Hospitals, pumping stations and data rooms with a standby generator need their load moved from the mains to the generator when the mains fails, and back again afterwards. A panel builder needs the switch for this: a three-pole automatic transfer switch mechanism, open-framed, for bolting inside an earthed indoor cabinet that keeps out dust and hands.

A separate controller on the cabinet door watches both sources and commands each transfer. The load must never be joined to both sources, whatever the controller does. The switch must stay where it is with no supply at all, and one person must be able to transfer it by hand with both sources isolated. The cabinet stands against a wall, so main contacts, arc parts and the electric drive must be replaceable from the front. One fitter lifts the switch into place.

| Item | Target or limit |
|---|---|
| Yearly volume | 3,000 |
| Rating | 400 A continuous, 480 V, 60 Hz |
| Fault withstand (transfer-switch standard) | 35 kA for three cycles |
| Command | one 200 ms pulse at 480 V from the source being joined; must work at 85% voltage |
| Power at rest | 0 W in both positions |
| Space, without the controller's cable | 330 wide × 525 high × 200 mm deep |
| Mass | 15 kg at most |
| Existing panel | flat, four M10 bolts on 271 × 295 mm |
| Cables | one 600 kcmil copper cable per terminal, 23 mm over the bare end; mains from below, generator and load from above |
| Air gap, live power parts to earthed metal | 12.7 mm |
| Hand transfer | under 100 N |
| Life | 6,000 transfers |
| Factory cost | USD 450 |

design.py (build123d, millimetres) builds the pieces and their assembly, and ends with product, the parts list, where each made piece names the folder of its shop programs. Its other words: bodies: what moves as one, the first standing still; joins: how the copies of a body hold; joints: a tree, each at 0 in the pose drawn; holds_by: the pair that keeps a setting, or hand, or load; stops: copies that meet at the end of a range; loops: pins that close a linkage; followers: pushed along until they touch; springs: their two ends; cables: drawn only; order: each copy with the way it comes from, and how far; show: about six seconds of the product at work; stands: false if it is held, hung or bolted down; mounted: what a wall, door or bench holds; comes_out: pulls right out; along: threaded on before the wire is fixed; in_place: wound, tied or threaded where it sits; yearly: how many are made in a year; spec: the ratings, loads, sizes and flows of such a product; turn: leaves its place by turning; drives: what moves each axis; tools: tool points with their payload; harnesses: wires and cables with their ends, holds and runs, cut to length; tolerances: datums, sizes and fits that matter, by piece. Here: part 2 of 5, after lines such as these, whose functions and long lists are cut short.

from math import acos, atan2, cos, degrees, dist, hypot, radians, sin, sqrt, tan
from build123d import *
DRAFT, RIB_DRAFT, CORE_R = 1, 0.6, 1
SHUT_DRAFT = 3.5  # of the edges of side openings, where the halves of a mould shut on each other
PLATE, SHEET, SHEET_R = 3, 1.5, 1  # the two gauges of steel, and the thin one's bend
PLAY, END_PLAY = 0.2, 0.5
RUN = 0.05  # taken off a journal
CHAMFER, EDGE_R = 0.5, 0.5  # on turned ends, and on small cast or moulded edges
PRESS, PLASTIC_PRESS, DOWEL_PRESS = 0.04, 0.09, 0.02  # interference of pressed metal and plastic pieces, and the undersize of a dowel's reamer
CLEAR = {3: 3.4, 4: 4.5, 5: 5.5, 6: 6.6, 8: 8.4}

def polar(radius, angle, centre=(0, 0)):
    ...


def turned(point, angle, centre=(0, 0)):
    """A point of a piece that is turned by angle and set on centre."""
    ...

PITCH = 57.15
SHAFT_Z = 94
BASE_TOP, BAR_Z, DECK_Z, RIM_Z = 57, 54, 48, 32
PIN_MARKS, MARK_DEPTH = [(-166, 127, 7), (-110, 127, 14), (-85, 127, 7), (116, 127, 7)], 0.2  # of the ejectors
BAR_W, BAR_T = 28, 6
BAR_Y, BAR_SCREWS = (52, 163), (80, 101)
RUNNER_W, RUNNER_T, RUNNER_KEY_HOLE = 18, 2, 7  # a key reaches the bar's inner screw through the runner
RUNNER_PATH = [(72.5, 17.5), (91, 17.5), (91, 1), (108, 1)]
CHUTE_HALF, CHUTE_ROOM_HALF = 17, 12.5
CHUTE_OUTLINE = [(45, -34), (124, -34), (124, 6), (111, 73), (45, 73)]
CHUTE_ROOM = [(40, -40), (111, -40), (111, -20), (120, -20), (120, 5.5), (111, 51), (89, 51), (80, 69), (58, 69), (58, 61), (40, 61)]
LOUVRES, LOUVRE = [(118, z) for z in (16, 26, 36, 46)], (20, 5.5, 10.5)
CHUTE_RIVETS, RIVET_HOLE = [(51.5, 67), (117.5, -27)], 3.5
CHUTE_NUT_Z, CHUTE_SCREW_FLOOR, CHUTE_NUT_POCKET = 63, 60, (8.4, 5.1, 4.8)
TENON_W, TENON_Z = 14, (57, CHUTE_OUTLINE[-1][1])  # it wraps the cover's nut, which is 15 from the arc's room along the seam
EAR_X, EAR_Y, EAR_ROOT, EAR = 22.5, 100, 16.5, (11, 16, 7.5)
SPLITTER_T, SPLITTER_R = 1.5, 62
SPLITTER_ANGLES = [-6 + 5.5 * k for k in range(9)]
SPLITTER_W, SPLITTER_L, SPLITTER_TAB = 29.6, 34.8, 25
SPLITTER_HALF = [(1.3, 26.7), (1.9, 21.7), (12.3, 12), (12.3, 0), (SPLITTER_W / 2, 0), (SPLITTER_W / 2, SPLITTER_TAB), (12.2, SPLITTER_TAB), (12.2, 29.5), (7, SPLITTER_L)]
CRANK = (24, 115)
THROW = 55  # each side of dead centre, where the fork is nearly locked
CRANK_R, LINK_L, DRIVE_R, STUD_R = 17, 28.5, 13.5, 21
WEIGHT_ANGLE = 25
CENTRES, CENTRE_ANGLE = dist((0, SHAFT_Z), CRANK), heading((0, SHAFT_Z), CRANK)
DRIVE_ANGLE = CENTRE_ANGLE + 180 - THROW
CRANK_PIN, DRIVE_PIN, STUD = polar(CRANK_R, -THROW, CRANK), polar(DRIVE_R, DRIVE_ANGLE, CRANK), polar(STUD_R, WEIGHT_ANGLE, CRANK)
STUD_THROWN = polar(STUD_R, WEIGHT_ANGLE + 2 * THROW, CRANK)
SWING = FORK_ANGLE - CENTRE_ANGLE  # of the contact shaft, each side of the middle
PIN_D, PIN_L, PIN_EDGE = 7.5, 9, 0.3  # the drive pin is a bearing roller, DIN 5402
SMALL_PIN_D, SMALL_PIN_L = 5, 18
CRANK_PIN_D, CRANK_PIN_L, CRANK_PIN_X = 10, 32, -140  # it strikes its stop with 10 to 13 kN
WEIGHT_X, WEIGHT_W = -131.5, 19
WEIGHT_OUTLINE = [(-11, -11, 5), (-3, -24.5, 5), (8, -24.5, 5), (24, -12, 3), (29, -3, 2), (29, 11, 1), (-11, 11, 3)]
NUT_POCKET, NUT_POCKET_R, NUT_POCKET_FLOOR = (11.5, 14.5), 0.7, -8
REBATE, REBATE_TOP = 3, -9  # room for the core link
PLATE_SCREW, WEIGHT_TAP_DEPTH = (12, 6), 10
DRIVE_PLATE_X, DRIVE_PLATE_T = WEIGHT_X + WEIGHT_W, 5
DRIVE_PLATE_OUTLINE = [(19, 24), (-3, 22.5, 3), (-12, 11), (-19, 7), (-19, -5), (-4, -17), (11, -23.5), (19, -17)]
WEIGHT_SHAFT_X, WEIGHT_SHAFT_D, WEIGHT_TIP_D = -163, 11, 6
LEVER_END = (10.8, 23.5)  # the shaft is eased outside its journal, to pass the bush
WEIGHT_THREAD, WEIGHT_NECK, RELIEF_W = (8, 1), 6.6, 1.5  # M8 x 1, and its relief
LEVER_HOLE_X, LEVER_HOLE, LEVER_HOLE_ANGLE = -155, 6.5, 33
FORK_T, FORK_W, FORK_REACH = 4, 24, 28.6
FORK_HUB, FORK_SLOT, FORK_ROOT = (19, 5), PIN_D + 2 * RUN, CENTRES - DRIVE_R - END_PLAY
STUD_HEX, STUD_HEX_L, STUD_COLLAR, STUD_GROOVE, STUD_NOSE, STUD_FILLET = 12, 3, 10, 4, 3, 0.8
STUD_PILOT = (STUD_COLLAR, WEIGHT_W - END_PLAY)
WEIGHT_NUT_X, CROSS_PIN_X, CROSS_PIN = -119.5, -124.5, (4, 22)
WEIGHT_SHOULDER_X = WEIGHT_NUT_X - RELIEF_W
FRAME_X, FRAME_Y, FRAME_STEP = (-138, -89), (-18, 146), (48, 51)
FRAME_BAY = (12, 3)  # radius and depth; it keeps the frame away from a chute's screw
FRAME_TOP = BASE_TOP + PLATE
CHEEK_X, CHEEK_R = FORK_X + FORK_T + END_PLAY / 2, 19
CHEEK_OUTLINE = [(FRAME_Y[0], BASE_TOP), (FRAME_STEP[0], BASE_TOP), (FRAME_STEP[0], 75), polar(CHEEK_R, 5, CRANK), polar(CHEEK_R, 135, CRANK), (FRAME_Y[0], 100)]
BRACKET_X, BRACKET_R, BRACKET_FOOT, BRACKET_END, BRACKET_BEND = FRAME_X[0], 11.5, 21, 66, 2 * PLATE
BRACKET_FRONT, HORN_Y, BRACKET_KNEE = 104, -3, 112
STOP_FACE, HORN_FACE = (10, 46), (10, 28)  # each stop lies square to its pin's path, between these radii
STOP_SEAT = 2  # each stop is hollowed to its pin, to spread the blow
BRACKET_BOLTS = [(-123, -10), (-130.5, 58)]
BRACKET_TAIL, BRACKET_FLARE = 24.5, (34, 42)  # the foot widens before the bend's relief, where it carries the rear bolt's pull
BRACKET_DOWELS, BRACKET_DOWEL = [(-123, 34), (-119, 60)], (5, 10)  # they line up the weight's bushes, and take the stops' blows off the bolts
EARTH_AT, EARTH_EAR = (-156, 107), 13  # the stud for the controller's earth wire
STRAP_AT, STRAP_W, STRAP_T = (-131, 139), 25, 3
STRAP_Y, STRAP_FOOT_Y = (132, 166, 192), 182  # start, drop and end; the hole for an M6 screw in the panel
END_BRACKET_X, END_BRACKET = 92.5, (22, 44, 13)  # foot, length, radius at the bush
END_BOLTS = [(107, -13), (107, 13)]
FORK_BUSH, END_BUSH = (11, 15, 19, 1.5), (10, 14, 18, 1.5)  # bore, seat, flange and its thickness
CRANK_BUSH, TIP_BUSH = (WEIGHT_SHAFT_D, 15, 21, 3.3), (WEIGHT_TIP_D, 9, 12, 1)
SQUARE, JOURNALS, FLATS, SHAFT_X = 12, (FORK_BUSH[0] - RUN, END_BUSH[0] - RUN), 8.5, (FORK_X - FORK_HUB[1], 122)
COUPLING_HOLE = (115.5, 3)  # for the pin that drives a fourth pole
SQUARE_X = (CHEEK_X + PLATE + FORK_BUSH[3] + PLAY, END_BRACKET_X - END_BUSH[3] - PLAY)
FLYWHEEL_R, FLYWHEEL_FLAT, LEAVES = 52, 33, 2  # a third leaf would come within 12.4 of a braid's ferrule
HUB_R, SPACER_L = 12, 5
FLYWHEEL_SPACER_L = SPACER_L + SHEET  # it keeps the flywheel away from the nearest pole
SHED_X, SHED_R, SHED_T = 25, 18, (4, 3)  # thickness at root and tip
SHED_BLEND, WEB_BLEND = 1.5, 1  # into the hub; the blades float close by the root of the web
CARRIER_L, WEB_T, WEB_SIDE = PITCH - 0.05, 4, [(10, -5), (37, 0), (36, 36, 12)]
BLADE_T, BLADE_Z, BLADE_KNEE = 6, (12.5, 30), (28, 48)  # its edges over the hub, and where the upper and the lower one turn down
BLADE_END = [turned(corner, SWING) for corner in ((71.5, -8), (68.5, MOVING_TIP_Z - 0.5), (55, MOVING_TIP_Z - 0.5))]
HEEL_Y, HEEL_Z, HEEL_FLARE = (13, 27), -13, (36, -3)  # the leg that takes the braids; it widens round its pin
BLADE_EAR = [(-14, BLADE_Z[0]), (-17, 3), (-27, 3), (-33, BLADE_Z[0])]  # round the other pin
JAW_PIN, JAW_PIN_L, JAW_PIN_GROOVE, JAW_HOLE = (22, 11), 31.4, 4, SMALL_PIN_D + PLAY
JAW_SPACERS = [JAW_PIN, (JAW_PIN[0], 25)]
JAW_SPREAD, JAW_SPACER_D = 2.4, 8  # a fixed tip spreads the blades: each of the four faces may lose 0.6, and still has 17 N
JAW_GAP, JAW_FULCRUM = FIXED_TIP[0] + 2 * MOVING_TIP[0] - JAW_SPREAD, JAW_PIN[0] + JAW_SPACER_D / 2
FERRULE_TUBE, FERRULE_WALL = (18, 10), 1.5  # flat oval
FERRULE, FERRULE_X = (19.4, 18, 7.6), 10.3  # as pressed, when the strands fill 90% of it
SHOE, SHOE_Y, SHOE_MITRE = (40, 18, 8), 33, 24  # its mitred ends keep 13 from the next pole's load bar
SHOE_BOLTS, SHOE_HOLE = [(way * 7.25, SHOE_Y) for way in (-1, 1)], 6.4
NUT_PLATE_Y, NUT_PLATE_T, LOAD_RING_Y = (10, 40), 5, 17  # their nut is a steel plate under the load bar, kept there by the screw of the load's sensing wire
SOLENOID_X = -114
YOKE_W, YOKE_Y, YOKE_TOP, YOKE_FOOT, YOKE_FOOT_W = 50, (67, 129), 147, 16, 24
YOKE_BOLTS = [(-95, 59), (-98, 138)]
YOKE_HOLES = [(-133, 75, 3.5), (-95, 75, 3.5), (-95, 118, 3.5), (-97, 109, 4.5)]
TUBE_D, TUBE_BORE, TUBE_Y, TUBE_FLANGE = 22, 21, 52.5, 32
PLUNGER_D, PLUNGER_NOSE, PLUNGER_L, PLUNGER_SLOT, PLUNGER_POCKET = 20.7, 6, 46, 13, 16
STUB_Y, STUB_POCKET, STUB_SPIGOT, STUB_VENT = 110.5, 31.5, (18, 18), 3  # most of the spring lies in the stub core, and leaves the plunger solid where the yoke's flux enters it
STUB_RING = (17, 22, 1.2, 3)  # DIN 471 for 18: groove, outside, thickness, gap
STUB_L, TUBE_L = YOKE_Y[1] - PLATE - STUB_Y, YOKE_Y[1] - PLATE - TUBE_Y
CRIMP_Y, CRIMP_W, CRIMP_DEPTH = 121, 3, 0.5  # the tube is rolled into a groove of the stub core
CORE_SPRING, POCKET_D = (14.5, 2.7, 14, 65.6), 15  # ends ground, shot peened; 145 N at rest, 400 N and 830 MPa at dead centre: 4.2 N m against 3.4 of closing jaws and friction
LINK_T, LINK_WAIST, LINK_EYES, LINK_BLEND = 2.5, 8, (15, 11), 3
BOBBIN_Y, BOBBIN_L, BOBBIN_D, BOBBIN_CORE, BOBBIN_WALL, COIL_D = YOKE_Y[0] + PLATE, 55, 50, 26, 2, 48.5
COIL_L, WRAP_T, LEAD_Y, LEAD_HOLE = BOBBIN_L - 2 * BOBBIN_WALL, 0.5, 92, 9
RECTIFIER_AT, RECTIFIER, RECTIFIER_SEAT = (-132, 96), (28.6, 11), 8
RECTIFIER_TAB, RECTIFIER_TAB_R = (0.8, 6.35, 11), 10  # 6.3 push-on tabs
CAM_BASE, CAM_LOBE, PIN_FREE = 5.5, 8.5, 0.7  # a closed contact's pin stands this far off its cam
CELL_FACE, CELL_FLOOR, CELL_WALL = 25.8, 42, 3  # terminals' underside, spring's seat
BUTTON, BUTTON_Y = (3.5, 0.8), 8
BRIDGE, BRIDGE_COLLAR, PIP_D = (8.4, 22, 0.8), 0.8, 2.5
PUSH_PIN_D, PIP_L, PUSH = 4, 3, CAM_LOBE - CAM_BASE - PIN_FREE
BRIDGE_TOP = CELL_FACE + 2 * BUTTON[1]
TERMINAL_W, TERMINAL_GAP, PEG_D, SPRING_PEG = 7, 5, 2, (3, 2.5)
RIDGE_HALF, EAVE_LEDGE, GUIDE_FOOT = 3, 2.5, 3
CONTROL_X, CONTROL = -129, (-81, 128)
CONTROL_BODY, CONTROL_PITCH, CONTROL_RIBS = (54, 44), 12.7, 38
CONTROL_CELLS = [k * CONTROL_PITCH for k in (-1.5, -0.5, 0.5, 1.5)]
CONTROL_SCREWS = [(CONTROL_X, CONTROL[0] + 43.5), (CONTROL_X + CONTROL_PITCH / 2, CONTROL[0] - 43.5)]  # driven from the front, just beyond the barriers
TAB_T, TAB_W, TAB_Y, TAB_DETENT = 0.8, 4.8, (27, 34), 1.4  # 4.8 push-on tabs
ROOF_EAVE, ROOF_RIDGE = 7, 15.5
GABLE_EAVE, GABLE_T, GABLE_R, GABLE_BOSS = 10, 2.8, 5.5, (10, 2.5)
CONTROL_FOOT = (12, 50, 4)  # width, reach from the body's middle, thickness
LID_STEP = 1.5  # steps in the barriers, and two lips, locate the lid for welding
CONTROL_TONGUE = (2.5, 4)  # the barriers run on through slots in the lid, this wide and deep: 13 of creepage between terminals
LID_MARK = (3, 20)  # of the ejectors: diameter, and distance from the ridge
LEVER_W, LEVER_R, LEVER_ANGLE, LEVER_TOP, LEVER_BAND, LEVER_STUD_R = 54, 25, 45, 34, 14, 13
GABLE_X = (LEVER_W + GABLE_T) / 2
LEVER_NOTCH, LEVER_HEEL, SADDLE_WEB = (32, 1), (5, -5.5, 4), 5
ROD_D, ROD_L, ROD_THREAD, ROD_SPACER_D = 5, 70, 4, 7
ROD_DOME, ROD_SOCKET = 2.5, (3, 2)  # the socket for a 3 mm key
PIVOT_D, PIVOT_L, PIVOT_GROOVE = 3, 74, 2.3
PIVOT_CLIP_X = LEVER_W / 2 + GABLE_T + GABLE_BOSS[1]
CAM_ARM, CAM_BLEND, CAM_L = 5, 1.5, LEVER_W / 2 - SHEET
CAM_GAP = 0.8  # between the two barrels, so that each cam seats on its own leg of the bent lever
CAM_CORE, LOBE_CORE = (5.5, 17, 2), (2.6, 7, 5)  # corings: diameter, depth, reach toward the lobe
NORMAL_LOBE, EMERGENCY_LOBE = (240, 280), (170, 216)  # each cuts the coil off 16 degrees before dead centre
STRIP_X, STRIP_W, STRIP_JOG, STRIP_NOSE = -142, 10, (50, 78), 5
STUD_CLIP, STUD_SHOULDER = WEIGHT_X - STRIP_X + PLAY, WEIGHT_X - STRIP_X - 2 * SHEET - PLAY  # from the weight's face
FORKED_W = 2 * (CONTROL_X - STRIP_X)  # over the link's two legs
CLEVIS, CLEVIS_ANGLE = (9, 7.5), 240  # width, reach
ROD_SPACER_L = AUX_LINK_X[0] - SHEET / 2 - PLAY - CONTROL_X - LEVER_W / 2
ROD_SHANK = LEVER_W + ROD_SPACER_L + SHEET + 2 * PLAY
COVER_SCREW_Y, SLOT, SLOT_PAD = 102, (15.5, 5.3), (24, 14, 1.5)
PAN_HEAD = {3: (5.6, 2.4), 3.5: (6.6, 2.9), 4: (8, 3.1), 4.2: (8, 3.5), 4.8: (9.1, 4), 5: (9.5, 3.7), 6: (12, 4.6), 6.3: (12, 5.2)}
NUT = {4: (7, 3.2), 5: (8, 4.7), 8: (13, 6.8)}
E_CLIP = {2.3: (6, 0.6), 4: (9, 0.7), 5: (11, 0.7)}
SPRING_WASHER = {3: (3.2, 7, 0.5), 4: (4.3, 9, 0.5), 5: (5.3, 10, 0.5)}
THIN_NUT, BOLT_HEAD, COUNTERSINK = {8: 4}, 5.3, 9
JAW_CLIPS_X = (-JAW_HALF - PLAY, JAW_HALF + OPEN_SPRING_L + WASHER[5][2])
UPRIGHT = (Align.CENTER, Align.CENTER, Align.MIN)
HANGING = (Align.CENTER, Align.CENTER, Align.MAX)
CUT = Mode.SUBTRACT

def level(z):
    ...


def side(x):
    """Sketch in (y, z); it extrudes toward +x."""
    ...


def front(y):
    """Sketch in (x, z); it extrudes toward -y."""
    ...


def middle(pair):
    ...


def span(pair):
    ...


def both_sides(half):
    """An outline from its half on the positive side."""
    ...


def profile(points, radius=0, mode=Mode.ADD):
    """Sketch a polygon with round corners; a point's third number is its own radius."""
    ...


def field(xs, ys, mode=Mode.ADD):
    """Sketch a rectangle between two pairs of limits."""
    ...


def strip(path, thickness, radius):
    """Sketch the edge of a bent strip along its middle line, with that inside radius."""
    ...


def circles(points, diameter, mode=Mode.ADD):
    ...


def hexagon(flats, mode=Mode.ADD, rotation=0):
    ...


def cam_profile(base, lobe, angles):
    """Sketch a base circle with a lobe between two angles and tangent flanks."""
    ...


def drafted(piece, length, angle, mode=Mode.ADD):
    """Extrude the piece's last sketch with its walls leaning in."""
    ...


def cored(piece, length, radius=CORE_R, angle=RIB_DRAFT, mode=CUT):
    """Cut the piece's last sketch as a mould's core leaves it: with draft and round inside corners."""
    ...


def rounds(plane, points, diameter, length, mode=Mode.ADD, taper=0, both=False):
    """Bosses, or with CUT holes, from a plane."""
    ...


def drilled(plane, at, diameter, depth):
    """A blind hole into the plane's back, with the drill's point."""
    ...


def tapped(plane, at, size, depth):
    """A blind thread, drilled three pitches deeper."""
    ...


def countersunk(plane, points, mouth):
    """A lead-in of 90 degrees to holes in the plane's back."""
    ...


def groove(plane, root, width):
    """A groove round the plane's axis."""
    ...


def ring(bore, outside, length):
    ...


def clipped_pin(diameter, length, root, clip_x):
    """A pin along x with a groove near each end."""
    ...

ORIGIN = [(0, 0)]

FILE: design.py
def make_arc_runner():
    with BuildPart() as runner:
        with BuildSketch(side(0)):
            strip(RUNNER_PATH, RUNNER_T, RUNNER_T)
        extrude(amount=RUNNER_W / 2, both=True)
        rounds(level(0), [(0, BAR_SCREWS[1])], CLEAR[5], RUNNER_T, CUT)
        rounds(level(RUNNER_PATH[0][1]), [(0, BAR_SCREWS[0])], RUNNER_KEY_HOLE, RUNNER_T, CUT, both=True)
    return runner.part


def make_splitter_plate():
    with BuildPart() as plate:
        with BuildSketch():
            profile(both_sides(SPLITTER_HALF), SPLITTER_T / 2)
        extrude(amount=SPLITTER_T)
    return plate.part


def chute_room():
    with BuildPart(mode=Mode.PRIVATE) as room:
        with BuildSketch(side(0)):
            profile(CHUTE_ROOM, 1.5)
        drafted(room, CHUTE_ROOM_HALF, SHUT_DRAFT)
    return room.part


def chute_louvres():
    with BuildPart(mode=Mode.PRIVATE) as louvres:
        with BuildSketch(side(0)), Locations(*LOUVRES):
            Rectangle(*LOUVRE[:2])
        drafted(louvres, LOUVRE[2], SHUT_DRAFT)
    return louvres.part


def chute_screw_slot():
    reach, top = CHUTE_NUT_POCKET[2], TENON_Z[1]
    with BuildPart(mode=Mode.PRIVATE) as slot:
        with BuildSketch(side(-reach)), Locations((COVER_SCREW_Y, top)):
            Rectangle(CLEAR[5], 2 * (top - CHUTE_SCREW_FLOOR))
        drafted(slot, reach + CLEAR[5] / 2, RIB_DRAFT)
    return slot.part


def chute_mortise():
    with BuildPart(mode=Mode.PRIVATE) as mortise:
        with BuildSketch(side(0)), Locations((COVER_SCREW_Y, TENON_Z[1])):
            Rectangle(TENON_W + PLAY, 2 * span(TENON_Z) + PLAY)
        drafted(mortise, CHUTE_NUT_POCKET[2] + PLAY / 2, RIB_DRAFT)
    return mortise.part


def chute_shell():
    ear_reach, ear_w, ear_h = EAR
    foot, room, louvres = BASE_TOP - SHAFT_Z, chute_room(), chute_louvres()
    with BuildPart() as half:
        with BuildSketch(side(0)):
            profile(CHUTE_OUTLINE, 2)
        drafted(half, CHUTE_HALF, RIB_DRAFT)
        add(room, mode=CUT)
        add(louvres, mode=CUT)
        # Grooves for the splitter plates
        with BuildSketch(side(CHUTE_ROOM_HALF)):
            for angle in SPLITTER_ANGLES:
                with Locations(polar(SPLITTER_R + SPLITTER_TAB / 2, angle)):
                    Rectangle(SPLITTER_TAB + PLAY, SPLITTER_T + PLAY, rotation=angle)
        extrude(amount=(SPLITTER_W + PLAY) / 2 - CHUTE_ROOM_HALF, mode=CUT)
        rounds(side(0), CHUTE_RIVETS, RIVET_HOLE, CHUTE_HALF, CUT, RIB_DRAFT)
        # Slotted ear
        with BuildSketch(side(EAR_ROOT)), Locations((EAR_Y, foot + ear_h / 2)):
            Rectangle(ear_w, ear_h)
        drafted(half, ear_reach, RIB_DRAFT)
        with BuildSketch(level(foot)):
            circles([(EAR_X, EAR_Y)], CLEAR[4])
            profile([(x, EAR_Y + way * w / 2) for x, w, way in ((EAR_X, CLEAR[4], -1), (EAR_X + ear_h, CLEAR[5], -1), (EAR_X + ear_h, CLEAR[5], 1), (EAR_X, CLEAR[4], 1))])
        extrude(amount=ear_h, mode=CUT)
    return half.part


def make_right_chute_half():
    """A tenon with a T-slot holds the cover screw's nut, so that no seam leads straight from the arc to it."""
    shell, slot, (nut_w, nut_h, reach) = chute_shell(), chute_screw_slot(), CHUTE_NUT_POCKET
    with BuildPart() as half:
        add(shell)
        with BuildSketch(side(0)), Locations((COVER_SCREW_Y, middle(TENON_Z))):
            Rectangle(TENON_W, span(TENON_Z))
        drafted(half, -reach, RIB_DRAFT)
        with BuildSketch(side(-reach)), Locations((COVER_SCREW_Y, CHUTE_NUT_Z + NUT[5][1] - nut_h / 2 + PLAY / 2)):
            Rectangle(nut_w, nut_h)
        drafted(half, 2 * reach, RIB_DRAFT, CUT)
        add(slot, mode=CUT)
    return half.part


def make_left_chute_half():
    shell, mortise = chute_shell(), chute_mortise()
    with BuildPart() as half:
        mirror(shell, about=Plane.YZ)
        mirror(mortise, about=Plane.YZ, mode=CUT)
    return half.part


# ---------------------------------------------------------------- Contact shaft


def make_contact_shaft():
    with BuildPart() as shaft:
        for end, journal in zip(SHAFT_X, JOURNALS):
            rounds(side(0), ORIGIN, journal, end)
        ends = shaft.edges().filter_by(GeomType.CIRCLE).sort_by(Axis.X)
        chamfer([ends[0], ends[-1]], CHAMFER)
        with BuildSketch(side(SQUARE_X[0])):
            Rectangle(SQUARE, SQUARE)
        extrude(amount=span(SQUARE_X))
        # Two flats for the fork
        with BuildSketch(side(SHAFT_X[0])):
            Circle(SQUARE)
            Rectangle(2 * SQUARE, FLATS, mode=CUT)
        extrude(amount=FORK_HUB[1] + FORK_T, mode=CUT)
        rounds(level(0), [(COUPLING_HOLE[0], 0)], COUPLING_HOLE[1], SQUARE, CUT, both=True)
    return shaft.part


def fork_blank(slot):
    with BuildPart() as fork:
        with BuildSketch(side(0)):
            field((0, CENTRES), (-FORK_W / 2, FORK_W / 2))
            Circle(FORK_REACH, mode=Mode.INTERSECT)
            Circle(FORK_W / 2)
            with Locations((CENTRES, 0)):
                SlotCenterToCenter(2 * (CENTRES - FORK_ROOT), slot, mode=CUT)
        extrude(amount=FORK_T)
        rounds(side(0), ORIGIN, FORK_HUB[0], -FORK_HUB[1])
        fillet(fork.edges().filter_by(lambda edge: edge.is_closed), 1)
    return fork.part


def fork_bore():
    """Fits the shaft's end, with its two flats."""
    with BuildSketch(mode=Mode.PRIVATE) as bore:
        Circle((JOURNALS[0] - PRESS) / 2)
        Rectangle(SQUARE, FLATS - PRESS, rotation=-CENTRE_ANGLE, mode=Mode.INTERSECT)
    return bore.face()


def make_fork():
    blank, bore = fork_blank(FORK_SLOT), side(0) * fork_bore()
    with BuildPart() as fork:
        add(blank)
        extrude(bore, FORK_HUB[1], both=True, mode=CUT)
    return fork.part


def flywheel(thickness):
    """A disc with two flats that clear the base at the ends of the swing."""
    with BuildPart() as disc:
        with BuildSketch(side(0)):
            Circle(FLYWHEEL_R)
            for angle in (270 - SWING, 270 + SWING):
                with Locations(polar(FLYWHEEL_FLAT + FLYWHEEL_R, angle)):
                    Rectangle(2 * FLYWHEEL_R, 2 * FLYWHEEL_R, rotation=angle, mode=CUT)
            Rectangle(SQUARE + 2 * RUN, SQUARE + 2 * RUN, mode=CUT)
        extrude(amount=thickness)
    return disc.part


def make_flywheel_plate():
    return flywheel(PLATE)


def make_flywheel_leaf():
    return flywheel(SHEET)


def shaft_spacer(length):
    mouth = SQUARE + 2 * RUN + 2 * length * tan(radians(RIB_DRAFT))
    with BuildPart() as spacer:
        rounds(side(0), ORIGIN, 2 * HUB_R, length, taper=DRAFT)
        with BuildSketch(side(0)):
            Rectangle(mouth, mouth)
        drafted(spacer, length, RIB_DRAFT, CUT)
    return spacer.part


def make_shaft_spacer():
    return shaft_spacer(SPACER_L)


def make_flywheel_spacer():
    return shaft_spacer(FLYWHEEL_SPACER_L)


def carrier_blank():
    """Sleeves the shaft through one pole; its web stands between the two blades."""
    lean, top = tan(radians(RIB_DRAFT)), WEB_SIDE[-1][1]
    mouth = SQUARE + 2 * RUN + CARRIER_L * lean
    with BuildPart() as carrier:
        with BuildSketch(side(0)):
            profile(both_sides(WEB_SIDE))
        extrude(amount=WEB_T, both=True)
        with BuildSketch(front(0)):
            profile(both_sides([(WEB_T / 2 - HUB_R * lean, -HUB_R), (WEB_T / 2, 0), (WEB_T / 2 - top * lean, top)]))
        extrude(amount=PITCH, both=True, mode=Mode.INTERSECT)
        # Hub with two sheds that lengthen the creepage path
        with BuildSketch():
            root, tip = (thickness / 2 for thickness in SHED_T)
            profile(both_sides([(CARRIER_L / 2, 0), (CARRIER_L / 2, HUB_R), (SHED_X + root, HUB_R, SHED_BLEND), (SHED_X + tip, SHED_R, 1), (SHED_X - tip, SHED_R, 1), (SHED_X - root, HUB_R, SHED_BLEND)]))
        revolve(axis=Axis.X)
        fillet(carrier.edges(Select.NEW).filter_by(GeomType.LINE, reverse=True), WEB_BLEND)
        for way in (-1, 1):
            with BuildSketch(side(way * CARRIER_L / 2)):
                Rectangle(mouth, mouth)
            drafted(carrier, -way * CARRIER_L / 2, RIB_DRAFT, CUT)
    return carrier.part


def make_carrier():
    blank = carrier_blank()
    with BuildPart() as carrier:
        add(blank)
        rounds(side(0), both_sides(JAW_SPACERS), JAW_SPACER_D + 2 * RUN, WEB_T, CUT, both=True)
    return carrier.part


def make_contact_blade():
    """It lies across the hub, whose axis is the origin; the heel reaches down beside it."""
    low, high = BLADE_Z
    half = [(BLADE_KNEE[0], high, 10), (*BLADE_END[0], 4), *BLADE_END[1:], (BLADE_KNEE[1], low, 6)]
    heel = [(HEEL_FLARE[0], low, 4), (HEEL_Y[1], HEEL_FLARE[1], 6), (HEEL_Y[1], HEEL_Z), (HEEL_Y[0], HEEL_Z), (HEEL_Y[0], low, 10)]
    with BuildPart() as blade:
        with BuildSketch(side(0)):
            profile([*half, *heel, *((*corner, 4) for corner in BLADE_EAR), *both_sides(half)[len(half):]], 1)
            circles(both_sides([JAW_PIN]), JAW_HOLE, CUT)
        extrude(amount=BLADE_T / 2, both=True)
    return blade.part


def make_jaw_pin():
    return clipped_pin(SMALL_PIN_D, JAW_PIN_L, JAW_PIN_GROOVE, span(JAW_CLIPS_X) / 2)


def make_jaw_spacer():
    return ring(SMALL_PIN_D + 2 * RUN, JAW_SPACER_D, JAW_GAP)


def oval_tube(width, length, height):
    """It lies on z = 0, along +y."""
    with BuildPart() as tube:
        with BuildSketch(front(0)), Locations((0, height / 2)):
            SlotOverall(width, height)
            SlotOverall(width - 2 * FERRULE_WALL, height - 2 * FERRULE_WALL, mode=CUT)
        extrude(amount=-length)
    return tube.part


def make_braid_ferrule():
    """Pressed flat round the ends of six braids, which leave along +y."""
    return oval_tube(*FERRULE)


def make_braid_shoe():
    """The lower ferrules of one pole are brazed to its long side."""
    width, length, height = SHOE
    with BuildPart() as shoe:
        with BuildSketch():
            profile(both_sides([(width / 2, SHOE_Y - length / 2), (width / 2 - length * tan(radians(SHOE_MITRE)), SHOE_Y + length / 2)]))
            circles(SHOE_BOLTS, SHOE_HOLE, CUT)
        extrude(amount=height)
    return shoe.part


def make_braid_nut():
    with BuildPart() as plate:
        with BuildSketch():
            field((-BAR_W / 2, BAR_W / 2), NUT_PLATE_Y)
            circles(SHOE_BOLTS, 6, CUT)
            circles([(0, LOAD_RING_Y)], CLEAR[5], CUT)
        extrude(amount=NUT_PLATE_T)
    return plate.part


def make_end_bracket():
    foot, length, radius = END_BRACKET
    height = SHAFT_Z - BASE_TOP
    with BuildPart() as bracket:
        with BuildSketch(front(0)):
            strip([(PLATE / 2, height + 2 * radius), (PLATE / 2, PLATE / 2), (foot, PLATE / 2)], PLATE, PLATE)
        extrude(amount=length / 2, both=True)
        with BuildSketch(side(0)):
            profile(both_sides([(length / 2, 0), (length / 2, radius), polar(radius, 20, (0, height))]))
            circles([(0, height)], 2 * radius)
            circles([(0, height)], END_BUSH[1], CUT)
        extrude(amount=foot, mode=Mode.INTERSECT)
        rounds(level(0), [(x - END_BRACKET_X, y) for x, y in END_BOLTS], CLEAR[6], PLATE, CUT)
    return bracket.part


# ---------------------------------------------------------------- Operator


def make_frame():
    """Floor of the operator, with the cheek that carries both shafts. It closes the yoke's magnetic circuit."""
    mid, wall, relief = BASE_TOP + PLATE / 2, CHEEK_X + PLATE / 2, CHEEK_X - 2 * PLATE
    with BuildPart() as frame:
        with BuildSketch(front(FRAME_STEP[0])):
            strip([(FRAME_X[0], mid), (wall, mid), (wall, YOKE_TOP)], PLATE, PLATE)
        extrude(amount=FRAME_STEP[0] - FRAME_Y[0])
        with BuildSketch(side(FRAME_X[0])):
            profile(CHEEK_OUTLINE)
            circles([CRANK], 2 * CHEEK_R)
            circles([CRANK], TIP_BUSH[1], CUT)
            circles([(0, SHAFT_Z)], FORK_BUSH[1], CUT)
        extrude(amount=span(FRAME_X), mode=Mode.INTERSECT)
        with BuildSketch(level(BASE_TOP)):
            profile([(FRAME_X[0], FRAME_STEP[0]), (relief, FRAME_STEP[0]), (relief, FRAME_STEP[1]), (FRAME_X[1], FRAME_STEP[1], 2), (FRAME_X[1], FRAME_Y[1], 2), (FRAME_X[0], FRAME_Y[1], 2)])
            circles([(FRAME_X[1] + FRAME_BAY[0] - FRAME_BAY[1], EAR_Y)], 2 * FRAME_BAY[0], CUT)
            SlotCenterPoint((FRAME_X[0], EARTH_AT[1]), EARTH_AT, EARTH_EAR)
        extrude(amount=PLATE)
        rounds(level(BASE_TOP), [*BRACKET_BOLTS, STRAP_AT], CLEAR[6], PLATE, CUT)
        rounds(level(BASE_TOP), BRACKET_DOWELS, BRACKET_DOWEL[0] - DOWEL_PRESS, PLATE, CUT)
        rounds(level(BASE_TOP), [*YOKE_BOLTS, EARTH_AT], CLEAR[5], PLATE, CUT)
    return frame.part


def make_stop_bracket():
    """Left bearing of the weight. The crank pin rests on its slanted edge at normal, the link stud on its horn at emergency."""
    mid, wall = FRAME_TOP + PLATE / 2, BRACKET_X + PLATE / 2
    edge, tail, flat = BRACKET_X + BRACKET_FOOT, BRACKET_X + BRACKET_TAIL, BRACKET_X + BRACKET_BEND + PLATE + PLAY
    near, far = (polar(CRANK_PIN_D / 2 - STOP_SEAT, -THROW - 90, polar(reach, -THROW, CRANK)) for reach in STOP_FACE)
    thrown = WEIGHT_ANGLE + 2 * THROW
    root, horn = (polar(STUD_COLLAR / 2 - STOP_SEAT, thrown + 90, polar(reach, thrown, CRANK)) for reach in HORN_FACE)
    with BuildPart() as bracket:
        with BuildSketch(front(far[0])):
            strip([(wall, YOKE_TOP), (wall, mid), (edge, mid)], PLATE, BRACKET_BEND)
        extrude(amount=far[0] - FRAME_Y[0])
        with BuildSketch(side(BRACKET_X)):
            profile([(FRAME_Y[0], FRAME_TOP), (far[0], FRAME_TOP), far, near, root, (*horn, 1), (HORN_Y, horn[1], 3), (HORN_Y, BRACKET_KNEE, 3), (FRAME_Y[0], BRACKET_FRONT, 3)])
            circles([CRANK], 2 * BRACKET_R)
            circles([CRANK], CRANK_BUSH[1], CUT)
            for pin, diameter, away in ((CRANK_PIN, CRANK_PIN_D, 90 - THROW), (STUD_THROWN, STUD_COLLAR, thrown - 90)):
                circles([polar(RUN, away, pin)], diameter + 2 * RUN, CUT)
        extrude(amount=BRACKET_FOOT, mode=Mode.INTERSECT)
        with BuildSketch(level(FRAME_TOP)):
            profile([(flat, BRACKET_FLARE[0]), (edge, BRACKET_FLARE[0]), (tail, BRACKET_FLARE[1]), (tail, BRACKET_END, 2),
                     (BRACKET_X, BRACKET_END, 2), (BRACKET_X, far[0] + PLATE), (flat, far[0] + PLATE)])
            circles([(flat, far[0] + PLATE / 2)], PLATE, CUT)
        extrude(amount=PLATE)
        rounds(level(FRAME_TOP), BRACKET_BOLTS, CLEAR[6], PLATE, CUT)
        rounds(level(FRAME_TOP), BRACKET_DOWELS, BRACKET_DOWEL[0], PLATE, CUT)
    return bracket.part


def make_earth_strap():
    (start, drop, end), high, low = STRAP_Y, FRAME_TOP + PLATE + STRAP_T / 2, STRAP_T / 2
    with BuildPart() as strap:
        with BuildSketch(side(0)):
            strip([(start, high), (drop, high), (drop, low), (end, low)], STRAP_T, STRAP_T)
        extrude(amount=STRAP_W / 2, both=True)
        rounds(level(0), [(0, STRAP_AT[1]), (0, STRAP_FOOT_Y)], CLEAR[6], YOKE_TOP, CUT)
    return strap.part


def weight_casting(stock=0):
    """Its +y points at the link stud. A pocket holds the shaft's nut. stock: on each of its two faces."""
    with BuildPart() as weight:
        with BuildSketch(side(-stock)):
            profile(WEIGHT_OUTLINE)
        extrude(amount=WEIGHT_W + 2 * stock)
        with BuildSketch(level(NUT_POCKET_FLOOR)), Locations((WEIGHT_W - REBATE - NUT_POCKET[0] / 2, 0)):
            RectangleRounded(*NUT_POCKET, NUT_POCKET_R)
        extrude(amount=STUD_R, mode=CUT)
        fillet(weight.edges().filter_by_position(Axis.Z, NUT_POCKET_FLOOR - RUN, NUT_POCKET_FLOOR + RUN), EDGE_R)
        with BuildSketch(side(WEIGHT_W - REBATE)):
            field((-LINK_L, LINK_L), (-LINK_L, REBATE_TOP))
        extrude(amount=REBATE + stock, mode=CUT)
        fillet(weight.edges().sort_by_distance((WEIGHT_W - REBATE, 0, REBATE_TOP))[0], EDGE_R)
    return weight.part

def make_crank_weight():
    casting = weight_casting()
    with BuildPart() as weight:
        add(casting)
        rounds(side(0), ORIGIN, CLEAR[8], WEIGHT_W, CUT)
        rounds(side(0), ORIGIN, WEIGHT_SHAFT_D, WEIGHT_W / 2, CUT)
        rounds(side(0), [polar(CRANK_R, -THROW - WEIGHT_ANGLE)], CRANK_PIN_D - DOWEL_PRESS, WEIGHT_W, CUT)
        rounds(side(0), [(STUD_R, 0)], STUD_PILOT[0] - DOWEL_PRESS, WEIGHT_W, CUT)
        countersunk(-side(0), [(STUD_R, 0)], STUD_PILOT[0] + 2 * STUD_FILLET)
        tapped(side(WEIGHT_W), PLATE_SCREW, 4, WEIGHT_TAP_DEPTH)
        drilled(front(-CROSS_PIN[1] / 2), (CROSS_PIN_X - WEIGHT_X, 0), CROSS_PIN[0] - PLAY, CROSS_PIN[1] + 2)
        rounds(front(-CROSS_PIN[1] / 2), [(CROSS_PIN_X - WEIGHT_X, 0)], CROSS_PIN[0] - DOWEL_PRESS, -CROSS_PIN[1] - 1, CUT)
    return weight.part


def make_drive_plate():
    with BuildPart() as plate:
        with BuildSketch(side(0)):
            profile(DRIVE_PLATE_OUTLINE, 1)
            circles([polar(CRANK_R, -THROW)], CRANK_PIN_D, CUT)
            circles([polar(DRIVE_R, DRIVE_ANGLE)], PIN_D - DOWEL_PRESS, CUT)
            Circle(WEIGHT_TIP_D / 2, mode=CUT)
        extrude(amount=DRIVE_PLATE_T)
        with Locations(side(DRIVE_PLATE_T)), Locations(turned(PLATE_SCREW, WEIGHT_ANGLE)):
            CounterSinkHole(CLEAR[4] / 2, COUNTERSINK / 2, DRIVE_PLATE_T, 90)
    return plate.part


def make_weight_shaft():
    """Screws into the nut in the weight and is pinned. The outer cross hole takes the hand lever."""
    with BuildPart() as shaft:
        rounds(side(0), ORIGIN, *LEVER_END)
        for diameter, end in ((WEIGHT_SHAFT_D - RUN, WEIGHT_SHOULDER_X), (WEIGHT_THREAD[0], DRIVE_PLATE_X - END_PLAY), (WEIGHT_TIP_D - RUN, CHEEK_X + PLATE)):
            rounds(side(LEVER_END[1]), ORIGIN, diameter, end - WEIGHT_SHAFT_X - LEVER_END[1])
        ends = shaft.edges().filter_by(GeomType.CIRCLE).sort_by(Axis.X)
        chamfer([ends[0], ends[-1]], CHAMFER)
        chamfer(shaft.edges().filter_by(GeomType.CIRCLE).filter_by(lambda edge: edge.radius == WEIGHT_THREAD[0] / 2).sort_by(Axis.X)[-1], WEIGHT_THREAD[1] - PLAY)
        groove(side(WEIGHT_SHOULDER_X - WEIGHT_SHAFT_X), WEIGHT_NECK, RELIEF_W)
        rounds(front(0).rotated((LEVER_HOLE_ANGLE - WEIGHT_ANGLE, 0, 0)), [(LEVER_HOLE_X - WEIGHT_SHAFT_X, 0)], LEVER_HOLE, WEIGHT_SHAFT_D, CUT, both=True)
        rounds(front(0), [(CROSS_PIN_X - WEIGHT_SHAFT_X, 0)], CROSS_PIN[0], WEIGHT_SHAFT_D, CUT, both=True)
    return shaft.part


def make_link_stud():
    """Pilot toward +x; then hexagon, stop collar, the link's journal and a groove for its clip."""
    with BuildPart() as stud:
        rounds(side(0), ORIGIN, *STUD_PILOT)
        rounds(side(0), ORIGIN, SMALL_PIN_D, -STUD_CLIP - STUD_NOSE)
        ends = stud.edges().filter_by(GeomType.CIRCLE).sort_by(Axis.X)
        chamfer([ends[0], ends[-1]], CHAMFER)
        rounds(side(0), ORIGIN, STUD_COLLAR, -STUD_SHOULDER)
        fillet(stud.edges(Select.LAST).filter_by(GeomType.CIRCLE).sort_by(SortBy.RADIUS)[0], EDGE_R)
        with BuildSketch(side(0)):
            hexagon(STUD_HEX)
        extrude(amount=-STUD_HEX_L)
        fillet(stud.edges().filter_by(GeomType.CIRCLE).filter_by_position(Axis.X, -RUN, RUN), STUD_FILLET)
        groove(side(-STUD_CLIP), STUD_GROOVE, -E_CLIP[STUD_GROOVE][1] - RUN)  # DIN 6799
    return stud.part


def make_core_link():
    with BuildPart() as link:
        with BuildSketch(side(0)) as outline:
            field((0, LINK_L), (-LINK_WAIST / 2, LINK_WAIST / 2))
            for y, eye in zip((0, LINK_L), LINK_EYES):
                circles([(y, 0)], eye)
            fillet(outline.vertices().filter_by_position(Axis.X, 0, LINK_L), LINK_BLEND)
            for y, pin in zip((0, LINK_L), (CRANK_PIN_D, SMALL_PIN_D)):
                circles([(y, 0)], pin + 2 * RUN, CUT)
        extrude(amount=LINK_T / 2, both=True)
    return link.part


def make_plunger():
    with BuildPart() as plunger:
        Cylinder(PLUNGER_D / 2, PLUNGER_L, align=UPRIGHT)
        chamfer(plunger.edges().filter_by(GeomType.CIRCLE), CHAMFER)
        rounds(level(PLUNGER_L), ORIGIN, POCKET_D, -PLUNGER_POCKET, CUT)
        Box(LINK_T + END_PLAY, TUBE_D, PLUNGER_SLOT, align=UPRIGHT, mode=CUT)
        rounds(side(0), [(0, PLUNGER_NOSE)], SMALL_PIN_D - DOWEL_PRESS, TUBE_D, CUT, both=True)
    return plunger.part


def make_stub_core():
    """A vent lets out the air that the plunger drives before it."""
    with BuildPart() as stub:
        Cylinder((TUBE_BORE - RUN) / 2, STUB_L, align=UPRIGHT)
        rounds(level(STUB_L), ORIGIN, *STUB_SPIGOT)
        ends = stub.edges().filter_by(GeomType.CIRCLE).sort_by(Axis.Z)
        chamfer([ends[0], ends[-1]], CHAMFER)
        rounds(level(0), ORIGIN, POCKET_D, STUB_POCKET, CUT)
        Hole(STUB_VENT / 2)
        groove(level(CRIMP_Y - STUB_Y - CRIMP_W / 2), TUBE_BORE - 2 * CRIMP_DEPTH, CRIMP_W)
        groove(level(STUB_L + PLATE), STUB_RING[0], STUB_RING[2] + 2 * RUN)  # DIN 471
    return stub.part


def make_core_tube():
    """Its far end is rolled into the stub core's groove."""
    bead, half = CRIMP_Y - TUBE_Y, CRIMP_W / 2
    wall = [(0, 0), (0, bead - half), (CRIMP_DEPTH, bead - half + CRIMP_DEPTH), (CRIMP_DEPTH, bead + half - CRIMP_DEPTH), (0, bead + half), (0, TUBE_L)]
    with BuildPart() as tube:
        with BuildSketch(front(0)):
            profile([(TUBE_D / 2 - sunk, z) for sunk, z in wall] + [(TUBE_BORE / 2 - sunk, z) for sunk, z in reversed(wall)])
        revolve(axis=Axis.Z)
    return tube.part


def make_tube_flange():
    return ring(TUBE_D + 2 * RUN, TUBE_FLANGE, SHEET)


def make_yoke():
    """A hat section, on the solenoid's axis at x = 0."""
    low, high = FRAME_TOP + PLATE / 2, YOKE_TOP - PLATE / 2
    near, far = YOKE_Y[0] + PLATE / 2, YOKE_Y[1] - PLATE / 2
    with BuildPart() as yoke:
        with BuildSketch(side(0)):
            strip([(YOKE_Y[0] - YOKE_FOOT, low), (near, low), (near, high), (far, high), (far, low), (YOKE_Y[1] + YOKE_FOOT, low)], PLATE, PLATE)
        extrude(amount=YOKE_W / 2, both=True)
        # The front foot is narrow, to pass the stop bracket
        with BuildSketch(level(FRAME_TOP)):
            field((-YOKE_W / 2, YOKE_W / 2 - YOKE_FOOT_W), (YOKE_Y[0] - YOKE_FOOT, middle(YOKE_Y)))
        extrude(amount=3 * PLATE, mode=CUT)
        rounds(front(YOKE_Y[0] + PLATE), [(0, CRANK[1])], TUBE_D + PLAY, PLATE, CUT)
        rounds(front(YOKE_Y[1]), [(0, CRANK[1])], STUB_SPIGOT[0] + PLAY, PLATE, CUT)
        rounds(level(FRAME_TOP), [(x - SOLENOID_X, y) for x, y in YOKE_BOLTS], CLEAR[5], PLATE, CUT)
        rounds(level(FRAME_TOP), [(STRAP_AT[0] - SOLENOID_X, STRAP_AT[1])], CLEAR[6], PLATE, CUT)
        for x, y, diameter in (*YOKE_HOLES, (*RECTIFIER_AT, 4)):
            rounds(level(YOKE_TOP), [(x - SOLENOID_X, y)], diameter, -PLATE, CUT)
    return yoke.part


def make_bobbin():
    """The cheeks thin out from the parting at x = 0, and the bore widens from its middle."""
    lean = tan(radians(RIB_DRAFT))
    rim = BOBBIN_WALL - BOBBIN_D * lean
    with BuildPart() as bobbin:
        Cylinder(BOBBIN_D / 2, BOBBIN_L, align=UPRIGHT)
        with BuildSketch(front(0)):
            profile(both_sides([(0, BOBBIN_WALL), (BOBBIN_D, rim), (BOBBIN_D, BOBBIN_L - rim), (0, BOBBIN_L - BOBBIN_WALL)]))
        extrude(amount=BOBBIN_D, both=True, mode=CUT)
        Cylinder(BOBBIN_CORE / 2, BOBBIN_L, align=UPRIGHT)
        fillet(bobbin.edges().filter_by(GeomType.ELLIPSE).filter_by(lambda edge: hypot((edge @ 0).X, (edge @ 0).Y) < COIL_D / 2), EDGE_R)
        for z, way in ((0, 1), (BOBBIN_L, -1)):
            rounds(level(z), ORIGIN, TUBE_D + PLAY + BOBBIN_L * lean, way * BOBBIN_L / 2, CUT, RIB_DRAFT)
    return bobbin.part


def make_coil():
    with BuildPart() as coil:
        Cylinder(COIL_D / 2, COIL_L, align=UPRIGHT)
        Hole(BOBBIN_CORE / 2)
        fillet(coil.edges(Select.LAST).filter_by(GeomType.CIRCLE), EDGE_R)
    return coil.part


def make_coil_wrap():
    """Glass cloth over the winding, with a hole for its two leads."""
    with BuildPart() as wrap:
        Cylinder(COIL_D / 2 + WRAP_T, COIL_L, align=UPRIGHT)
        Hole(COIL_D / 2)
        rounds(side(0), [(0, LEAD_Y - BOBBIN_Y - BOBBIN_WALL)], LEAD_HOLE, -COIL_D, CUT)
    return wrap.part


def make_rectifier():
    width, height = RECTIFIER
    with BuildPart() as rectifier:
        with BuildSketch():
            RectangleRounded(width, width, 2)
        extrude(amount=height)
        with Locations((0, 0, height)):
            CounterBoreHole(CLEAR[4] / 2, SPRING_WASHER[4][1] / 2 + END_PLAY, height - RECTIFIER_SEAT)
            with PolarLocations(RECTIFIER_TAB_R, 4):
                Box(*RECTIFIER_TAB, align=UPRIGHT)
    return rectifier.part


# ---------------------------------------------------------------- Contact cells


def cell_body(size, cells, pitch, axis, metal, reach, tongue):
    """A row of cells, open at the top, with unbroken barriers beside their terminals. axis: the cam's height; metal: the terminals' thickness."""
    width, length = size
    seat, floor = axis - CELL_FACE, axis - CELL_FLOOR
    wall, room = width - len(cells) * pitch, length - 2 * CELL_WALL - 2
    ends = [(x, way * (length / 2 - PEG_D)) for x in cells for way in (-1, 1)]
    with BuildPart(mode=Mode.PRIVATE) as body:
        with BuildSketch():
            Rectangle(width, 2 * reach)
            with GridLocations(pitch, length + reach, len(cells), 2):
                RectangleRounded(pitch - wall, reach, CORE_R, mode=CUT)
        drafted(body, seat + metal, RIB_DRAFT)
        with BuildSketch(), GridLocations(pitch, 0, len(cells) + 1, 1):
            Rectangle(wall, 2 * reach)
        drafted(body, seat + metal + tongue[1] + LID_STEP, RIB_DRAFT)
        with BuildSketch(level(seat + metal + tongue[1])):
            Rectangle(2 * width, length + 2 * PLAY)
        drafted(body, axis, -DRAFT, CUT)
        with BuildSketch(level(seat + metal)), GridLocations(pitch, 0, len(cells), 1):
            Rectangle(pitch - wall, room)
        cored(body, floor - seat - metal)
        with BuildSketch(level(seat)), GridLocations(pitch, 0, len(cells), 1):
            Rectangle(TERMINAL_W + PLAY, length)
        extrude(amount=metal, mode=CUT)
        rounds(level(seat), ends, PEG_D, metal)
        rounds(level(floor), [(x, 0) for x in cells], *SPRING_PEG, taper=DRAFT)
    return body.part


def cell_lid(size, cells, pitch, eave, ridge, wall, tongue):
    """A hollow roof with a guide for each push pin, ribs that part the cells and back the terminals, and a slot for each barrier."""
    width, length = size
    roof, inside = [(length / 2, -CELL_WALL), (length / 2, eave), (length / 2 - EAVE_LEDGE, eave), (RIDGE_HALF, ridge)], width / 2 - wall
    with BuildPart(mode=Mode.PRIVATE) as room:
        for y0, y1 in ((CELL_WALL - length / 2, -BUTTON_Y - 1), (1 - BUTTON_Y, BUTTON_Y - 1), (BUTTON_Y + 1, length / 2 - CELL_WALL)):
            with BuildSketch():
                field((-inside, inside), (y0, y1))
                with GridLocations(pitch, 0, len(cells) - 1, 1):
                    Rectangle(tongue[0] - END_PLAY, length, mode=CUT)
            drafted(room, ridge, RIB_DRAFT)
        with BuildSketch(side(0)):
            profile(both_sides([(y, z - CELL_WALL) for y, z in roof]))
        extrude(amount=width, both=True, mode=Mode.INTERSECT)
        add([cell.fillet(CORE_R / 2, cell.edges().filter_by_position(Axis.Z, CORE_R, ridge)) for cell in room.solids()], mode=Mode.REPLACE)
        rounds(level(ridge), [(x, 0) for x in cells], TERMINAL_W, GUIDE_FOOT - ridge, CUT, DRAFT)
    with BuildPart(mode=Mode.PRIVATE) as lid:
        with BuildSketch():
            Rectangle(width, length)
        drafted(lid, ridge, RIB_DRAFT)
        with BuildSketch(side(0)):
            profile(both_sides(roof))
        extrude(amount=width, both=True, mode=Mode.INTERSECT)
        add(room.part, mode=CUT)
        with BuildSketch(), GridLocations(pitch, 0, len(cells) + 1, 1):
            Rectangle(tongue[0], 2 * length)
        drafted(lid, tongue[1], RIB_DRAFT, CUT)
        rounds(level(ridge), [(x, 0) for x in cells], PUSH_PIN_D + PLAY, -ridge, CUT, -RIB_DRAFT)
    return lid.part


def make_push_pin():
    """Its shoulder, at the origin, bears on the bridge."""
    with BuildPart() as pin:
        Cylinder(PUSH_PIN_D / 2, BRIDGE_TOP - CAM_BASE - PIN_FREE, align=UPRIGHT)
        fillet(pin.edges().sort_by(Axis.Z)[-1], PUSH_PIN_D / 2 - PLAY)
        Cylinder((PIP_D + PLASTIC_PRESS) / 2, PIP_L, align=HANGING)
    return pin.part


def make_contact_bridge():
    """A drawn collar grips the push pin and centres the spring."""
    with BuildPart() as bridge:
        with BuildSketch():
            RectangleRounded(*BRIDGE[:2], 1)
        extrude(amount=BRIDGE[2])
        Cylinder((PIP_D + BRIDGE[2]) / 2, BRIDGE_COLLAR, align=HANGING)
        Hole(PIP_D / 2)
    return bridge.part


def make_contact_button():
    with BuildPart() as button:
        Cylinder(BUTTON[0] / 2, BUTTON[1], align=UPRIGHT)
    return button.part


# ---------------------------------------------------------------- Coil control contacts


def make_control_body():
    axis = CONTROL[1] - BASE_TOP
    ceiling, feet = axis - CELL_FLOOR - CELL_WALL, [(x - CONTROL_X, y - CONTROL[0]) for x, y in CONTROL_SCREWS]
    width, reach, thickness = CONTROL_FOOT
    cells = cell_body(CONTROL_BODY, CONTROL_CELLS, CONTROL_PITCH, axis, TAB_T, CONTROL_RIBS, CONTROL_TONGUE)
    with BuildPart() as body:
        add(cells)
        with BuildSketch():
            Rectangle(*(size - 2 * CELL_WALL for size in CONTROL_BODY))
        cored(body, ceiling)
        # A foot at each end, stiffened by the barriers that stand on it
        for x, y in feet:
            way = y / abs(y)
            with BuildSketch():
                field((x - width / 2, x + width / 2), (way * (CONTROL_BODY[1] - CELL_WALL) / 2, way * reach))
            drafted(body, thickness, DRAFT)
        rounds(level(0), feet, CLEAR[4], thickness, CUT, RIB_DRAFT)
    return body.part


def control_lid_blank():
    """A gabled roof between two cheeks that carry the lever's pivot."""
    width, length, axis = 2 * GABLE_X + GABLE_T, CONTROL_BODY[1], CELL_FACE - TAB_T
    roof = cell_lid((width, length), CONTROL_CELLS, CONTROL_PITCH, ROOF_EAVE, ROOF_RIDGE, GABLE_T + LID_STEP, CONTROL_TONGUE)
    with BuildPart() as lid:
        with BuildSketch(), GridLocations(2 * GABLE_X, 0, 2, 1):
            Rectangle(GABLE_T, length)
        drafted(lid, axis + 2 * GABLE_R, RIB_DRAFT)
        with BuildSketch(side(0)):
            profile(both_sides([(length / 2, 0), (length / 2, GABLE_EAVE), polar(GABLE_R, 45, (0, axis))]))
            circles([(0, axis)], 2 * GABLE_R)
        extrude(amount=width, both=True, mode=Mode.INTERSECT)
        add(roof)
        fillet(lid.edges().filter_by(lambda edge: abs(abs(edge.center().X) - LEVER_W / 2) < END_PLAY and roof.distance_to(edge.center()) < RUN and edge.center().Z > ROOF_EAVE - RUN), CORE_R)
        for way in (-1, 1):
            rounds(side(way * GABLE_X), [(0, axis)], GABLE_BOSS[0], way * (PIVOT_CLIP_X - GABLE_X), taper=DRAFT)
        with BuildSketch(), GridLocations(2 * GABLE_X - 2 * PLAY, 0, 2, 1):
            Rectangle(GABLE_T + 2 * PLAY, length)
        drafted(lid, -LID_STEP, DRAFT)
        with BuildSketch(level(ROOF_EAVE - MARK_DEPTH)), GridLocations(2 * CONTROL_CELLS[-1], 2 * LID_MARK[1], 2, 2):
            Circle(LID_MARK[0] / 2)
        extrude(amount=CELL_WALL, mode=CUT)
    return lid.part


def make_control_lid():
    blank = control_lid_blank()
    with BuildPart() as lid:
        add(blank)
        rounds(side(0), [(0, CELL_FACE - TAB_T)], PIVOT_D + 2 * RUN, PIVOT_L, CUT, both=True)
    return lid.part


def make_control_terminal():
    with BuildPart() as terminal:
        with BuildSketch():
            profile(both_sides([(TERMINAL_W / 2, TERMINAL_GAP, 1), (TERMINAL_W / 2, TAB_Y[0]), (TAB_W / 2, TAB_Y[0]), (TAB_W / 2, TAB_Y[1], 1)]), TAB_T / 2)
            circles([(0, CONTROL_BODY[1] / 2 - PEG_D)], PEG_D + 2 * RUN, CUT)
            circles([(0, middle(TAB_Y))], TAB_DETENT, CUT)
        extrude(amount=TAB_T)
    return terminal.part


def channel(width, top, outline, holes):
    """A U of sheet across x, open toward -z, cut to a side outline."""
    with BuildPart(mode=Mode.PRIVATE) as piece:
        with BuildSketch(front(0)):
            strip(both_sides([((width - SHEET) / 2, -LEVER_BAND), ((width - SHEET) / 2, top - SHEET / 2)]), SHEET, SHEET_R)
        extrude(amount=LEVER_BAND, both=True)
        with BuildSketch(side(0)):
            profile(outline)
            for z, diameter in holes:
                circles([(0, z)], diameter, CUT)
        extrude(amount=width, both=True, mode=Mode.INTERSECT)
    return piece.part


def make_control_lever():
    """Pivot at the origin; it points along +z."""
    outline = both_sides([LEVER_HEEL, (LEVER_BAND / 2, LEVER_STUD_R), (LEVER_BAND / 2, LEVER_TOP)])
    bent = channel(LEVER_W, LEVER_TOP, outline, [(0, PIVOT_D + PLAY), (LEVER_STUD_R, 4), (LEVER_R, ROD_D + PLAY)])
    with BuildPart() as lever:
        add(bent)
        with BuildSketch(level(LEVER_TOP)):
            field((-LEVER_NOTCH[0] / 2, LEVER_NOTCH[0] / 2), (LEVER_NOTCH[1], LEVER_BAND))
        extrude(amount=-SHEET, mode=CUT)
    return lever.part


def make_lever_saddle():
    """Spot welded under the lever's bridge; it steadies the rod on both sides of the link."""
    top, back, ear = LEVER_TOP - SHEET - LEVER_R, -LEVER_BAND / 2, STRIP_W / 2
    outline = [(back, -ear, 3), (ear, -ear, 3), (ear, ear - END_PLAY, 1), (back + SADDLE_WEB, ear - END_PLAY), (back + SADDLE_WEB, top), (back, top)]
    return channel(FORKED_W + 2 * (SHEET + END_PLAY), top, outline, [(0, ROD_D + PLAY)])


def make_link_clevis():
    """Spot welded between the legs of the forked link; it bears on the rod, which the legs clear."""
    width, reach = CLEVIS
    return channel(FORKED_W - 2 * SHEET, reach, both_sides([(width / 2, -STRIP_W / 2, 3), (width / 2, reach)]), [(0, ROD_D + PLAY)])


def control_cam(lobe, way):
    """Works two contacts, and has its true size over the outer one. Its arm, at the end that points along way, is bolted to the lever."""
    root, grown = side(way * CAM_L), (CAM_L - CONTROL_CELLS[-1]) * tan(radians(RIB_DRAFT))
    core_d, core_depth, core_r = LOBE_CORE
    with BuildPart() as cam:
        with BuildSketch(root):
            with Locations(polar(LEVER_STUD_R / 2, LEVER_ANGLE)):
                SlotCenterToCenter(LEVER_STUD_R, 2 * CAM_BASE + 1, rotation=LEVER_ANGLE)
        drafted(cam, -way * (CAM_ARM + CAM_BLEND), DRAFT)
        # The arm blends into the barrel
        with BuildSketch():
            face, neck = way * (CAM_L - CAM_ARM), CAM_BASE - 2 * RUN
            profile([(0, neck), (face, neck, CAM_BLEND), (face, LEVER_R), (0, LEVER_R)])
        revolve(axis=Axis.X, mode=CUT)
        with BuildSketch(root):
            cam_profile(CAM_BASE + grown, CAM_LOBE + grown, lobe)
        drafted(cam, -way * (CAM_L - CAM_GAP / 2), RIB_DRAFT)
        # Corings in barrel, lobe and arm
        with BuildSketch(side(0)), Locations(polar(CAM_CORE[2] / 2, middle(lobe))):
            SlotCenterToCenter(CAM_CORE[2], CAM_CORE[0], rotation=middle(lobe))
        cored(cam, way * CAM_CORE[1])
        for at, diameter, depth in ((polar(core_r, middle(lobe)), core_d, core_depth), (polar(LEVER_STUD_R / 2, LEVER_ANGLE), CAM_ARM, CAM_ARM / 2)):
            with BuildSketch(root):
                circles([at], diameter)
            cored(cam, -way * depth)
        rounds(side(way * CAM_CORE[1]), ORIGIN, PIVOT_D + PLAY, way * (CAM_L - CAM_CORE[1]), CUT, -RIB_DRAFT)
        rounds(root, [polar(LEVER_STUD_R, LEVER_ANGLE)], CLEAR[4], -way * CAM_ARM, CUT, RIB_DRAFT)
    return cam.part


def make_normal_cam():
    return control_cam(NORMAL_LOBE, -1)


def make_emergency_cam():
    return control_cam(EMERGENCY_LOBE, 1)


def make_pivot_rod():
    return clipped_pin(PIVOT_D, PIVOT_L, PIVOT_GROOVE, PIVOT_CLIP_X)


def make_lever_rod():
    """A long shoulder screw, with its head on z = 0."""
    head, height = PAN_HEAD[ROD_D]
    with BuildPart() as rod:
        Cylinder(head / 2, height, align=UPRIGHT)
        fillet(rod.edges().sort_by(Axis.Z)[-1], ROD_DOME)
        Cylinder(ROD_D / 2, ROD_SHANK, align=HANGING)
        Cylinder(ROD_THREAD / 2, ROD_L, align=HANGING)
        with BuildSketch(level(height)):
            hexagon(ROD_SOCKET[0])
        extrude(amount=-ROD_SOCKET[1], mode=CUT)
    return rod.part


def make_rod_spacer():
    return ring(ROD_D + PLAY, ROD_SPACER_D, ROD_SPACER_L)
